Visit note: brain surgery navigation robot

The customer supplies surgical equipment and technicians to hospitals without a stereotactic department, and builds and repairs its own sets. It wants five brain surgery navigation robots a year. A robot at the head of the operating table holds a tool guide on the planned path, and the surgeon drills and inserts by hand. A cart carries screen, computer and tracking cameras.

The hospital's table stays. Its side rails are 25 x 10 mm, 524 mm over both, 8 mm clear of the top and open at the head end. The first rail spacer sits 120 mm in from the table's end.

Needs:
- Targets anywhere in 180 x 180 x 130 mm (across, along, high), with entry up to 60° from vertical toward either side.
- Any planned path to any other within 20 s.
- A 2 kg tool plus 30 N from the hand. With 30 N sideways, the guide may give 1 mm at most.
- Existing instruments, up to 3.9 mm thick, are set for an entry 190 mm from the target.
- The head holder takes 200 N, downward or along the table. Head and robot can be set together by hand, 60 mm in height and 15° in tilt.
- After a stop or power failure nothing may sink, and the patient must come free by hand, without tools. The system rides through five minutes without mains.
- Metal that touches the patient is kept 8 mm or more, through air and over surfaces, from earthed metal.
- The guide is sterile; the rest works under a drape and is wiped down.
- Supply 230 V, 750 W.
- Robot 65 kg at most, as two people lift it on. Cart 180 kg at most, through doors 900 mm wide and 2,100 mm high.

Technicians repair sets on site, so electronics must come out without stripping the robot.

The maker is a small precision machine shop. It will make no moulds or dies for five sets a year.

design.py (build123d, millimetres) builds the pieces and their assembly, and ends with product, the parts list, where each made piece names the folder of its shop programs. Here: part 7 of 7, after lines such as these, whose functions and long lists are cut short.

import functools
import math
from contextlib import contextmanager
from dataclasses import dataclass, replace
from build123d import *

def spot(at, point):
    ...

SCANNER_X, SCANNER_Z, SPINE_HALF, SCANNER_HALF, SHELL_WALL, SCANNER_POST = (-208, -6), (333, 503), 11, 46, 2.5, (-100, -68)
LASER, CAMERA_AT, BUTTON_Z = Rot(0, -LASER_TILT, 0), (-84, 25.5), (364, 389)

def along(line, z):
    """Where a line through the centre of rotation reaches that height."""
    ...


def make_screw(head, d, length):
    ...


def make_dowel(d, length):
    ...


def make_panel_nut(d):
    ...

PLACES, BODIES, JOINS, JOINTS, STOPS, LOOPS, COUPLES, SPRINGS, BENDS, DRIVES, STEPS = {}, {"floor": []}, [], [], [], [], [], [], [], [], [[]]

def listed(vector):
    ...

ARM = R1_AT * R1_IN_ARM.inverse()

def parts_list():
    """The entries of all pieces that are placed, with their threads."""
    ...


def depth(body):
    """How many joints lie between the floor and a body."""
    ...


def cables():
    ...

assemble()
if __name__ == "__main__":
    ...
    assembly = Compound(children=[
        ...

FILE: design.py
        *[at * make_screw("Countersunk", 5, 14) for at in PLACES["Countersunk screw M5x14"]],  # Countersunk screw M5x14
        *[at * make_screw("Countersunk", 5, 35) for at in PLACES["Countersunk screw M5x35"]],  # Countersunk screw M5x35
        *[at * make_screw("Countersunk", 6, 20) for at in PLACES["Countersunk screw M6x20"]],  # Countersunk screw M6x20
        *[at * make_dowel(4, 12) for at in PLACES["Dowel 4x12"]],  # Dowel 4x12
        *[at * make_dowel(4, 20) for at in PLACES["Dowel 4x20"]],  # Dowel 4x20
        *[at * make_dowel(4, 28) for at in PLACES["Dowel 4x28"]],  # Dowel 4x28
        *[at * make_dowel(5, 16) for at in PLACES["Dowel 5x16"]],  # Dowel 5x16
        *[at * make_dowel(6, 20) for at in PLACES["Dowel 6x20"]],  # Dowel 6x20
        *[at * make_dowel(10, 20) for at in PLACES["Dowel 10x20"]],  # Dowel 10x20
        *[at * make_dowel(10, 32) for at in PLACES["Dowel 10x32"]],  # Dowel 10x32
        *[at * make_dowel(10, 60) for at in PLACES["Dowel 10x60"]],  # Dowel 10x60
        *[at * make_dowel(10, 80) for at in PLACES["Dowel 10x80"]],  # Dowel 10x80
        PLACES["Dowel 10x100"][0] * make_dowel(10, 100),  # Dowel 10x100-1
        *[at * make_dowel(12, 40) for at in PLACES["Dowel 12x40"]],  # Dowel 12x40
        PLACES["Panel nut M12"][0] * make_panel_nut(12),  # Panel nut M12-1
        *[at * make_panel_nut(14) for at in PLACES["Panel nut M14"]],  # Panel nut M14
        PLACES["Panel nut M16"][0] * make_panel_nut(16),  # Panel nut M16-1
        *[at * make_panel_nut(22) for at in PLACES["Panel nut M22"]],  # Panel nut M22
        *[at * make_screw("Set", 3, 4) for at in PLACES["Set screw M3x4"]],  # Set screw M3x4
        *[at * make_screw("Set", 5, 6) for at in PLACES["Set screw M5x6"]],  # Set screw M5x6
    ])
    product = {
        "name": "KYMERO brain surgery navigation robot",
        "yearly": 5,
        "pieces": parts_list(),
        "bodies": BODIES,
        "joins": JOINS,
        "joints": sorted(JOINTS, key=lambda j: depth(j["moves"])),
        "stops": STOPS,
        "loops": LOOPS,
        "couples": COUPLES,
        "springs": SPRINGS,
        "bends": BENDS,
        "drives": DRIVES,
        "tools": [{"on": "Scanner spine-1", "at": listed(spot(ARM, along(LASER, SCANNER_Z[0]))), "payload_kg": 2}],
        "carries": [{"on": ["Head ring-1"], "newtons": 200}],

        # Mains: 230 V, 3.3 A through the fused and switched inlet, the isolation transformer and the backup unit to both supplies and the computer.
        # Earth: from the inlet to a stud of its own on the base plate, and on to both shelves, the deck and the rear panel; the other panels are masked under their screws, and the uprights in their threads.
        # The link's leading contact takes it on to a lug on the robot's back plate. Head ring and tool holder float, behind the insulator and the sterile adapter.
        # Motor rail: 48 V 6.3 A from the motor supply through the safety relay's two contactors and a 4 A fuse. The stop buttons on console and robot lie in series in both of the relay's channels.
        # Hold to run: the foot switch's two contacts, 24 V 20 mA, go to the relay's enabling inputs. The motor and brake rails are live only while it is held down.
        # Logic rail: 24 V 8.3 A from the logic supply to motion controller, safety relay and monitor, and through fuses to the robot (2 A), the fan and the worktop lamp (0.5 A each).
        # Brake rail: the same 24 V through the safety relay's output and a 3.15 A fuse, so that a stop closes every brake whatever the boards do.
        # Release line: the same 24 V through a 1.6 A fuse and the key switch, past the relay. It opens the brakes of X, Y and R1, whose plugs have a link for it, so that the arm can be
        # pushed off the patient after a stop; Z and R2 carry weight, and stay braked. Behind X's own brake the line passes the tilt switch on the X board, so that Y and R1 stay braked off level. Without power, the hand crank winds X, Y and Z, and a lever screw frees the head ring.
        # Link: four differently keyed plugs at each end carry the rails, the CAN pair, the stop loop and the scanner's Ethernet from cart to robot. The link cable is unplugged, and left out
        # Harness: rails, release line and CAN from board to board, X, Z, Y, R1, R2; only the logic rail goes on to the scanner. Its cores are drawn as one cable
        # CAN: 120 ohm in the motion controller and on the R2 board, whose bus end switch alone is closed, so that the bus is the same with the scanner on or off.
        # Data: the scanner and the tracker each have an Ethernet cable of their own to the computer, which also feeds the tracker through it.
        # Each drive board feeds its motor (three phases, 8 A peak), its brake (24 V 0.4 A; on Z also the screw's, 0.25 A) and, from a 5 V 1 A step-down converter, its encoders and the read head of the carriage that it rides on,
        # the small loads through fuses of their own; it reads the stage's two limit switches, and the R2 board reads the tool detector and lights the band.
        # On each board the CAN pair and the four RS-422 pairs have TVS arrays at their sockets.
        # The scanner computer feeds cameras, projector, laser, buttons and the scanner's marker. In use, stages and arm are under a sterile drape.
        "cables": cables(),
        "order": STEPS[0],
        "show": [{"move": {"post swivel": -12, "elbow swivel": 20, "shoulder": 6, "elbow pitch": 10, "head tilt": -12, "head pan": 15, "X": -40, "Y": -45, "Z": 45}, "seconds": 1.5},
                 {"move": {"R1": 55, "R2": 45}, "seconds": 1.5},
                 {"light": True, "seconds": 0.5},
                 {"move": {"R1": -50, "R2": -35, "X": 30, "Y": 10, "Z": 5}, "seconds": 1.8},
                 {"move": {"R1": 0, "R2": 0, "X": 0, "Y": 0, "Z": 0}, "seconds": 1.2}],
        "spec": {"grams": 460000, "volts": 230, "watts": 750},
    }
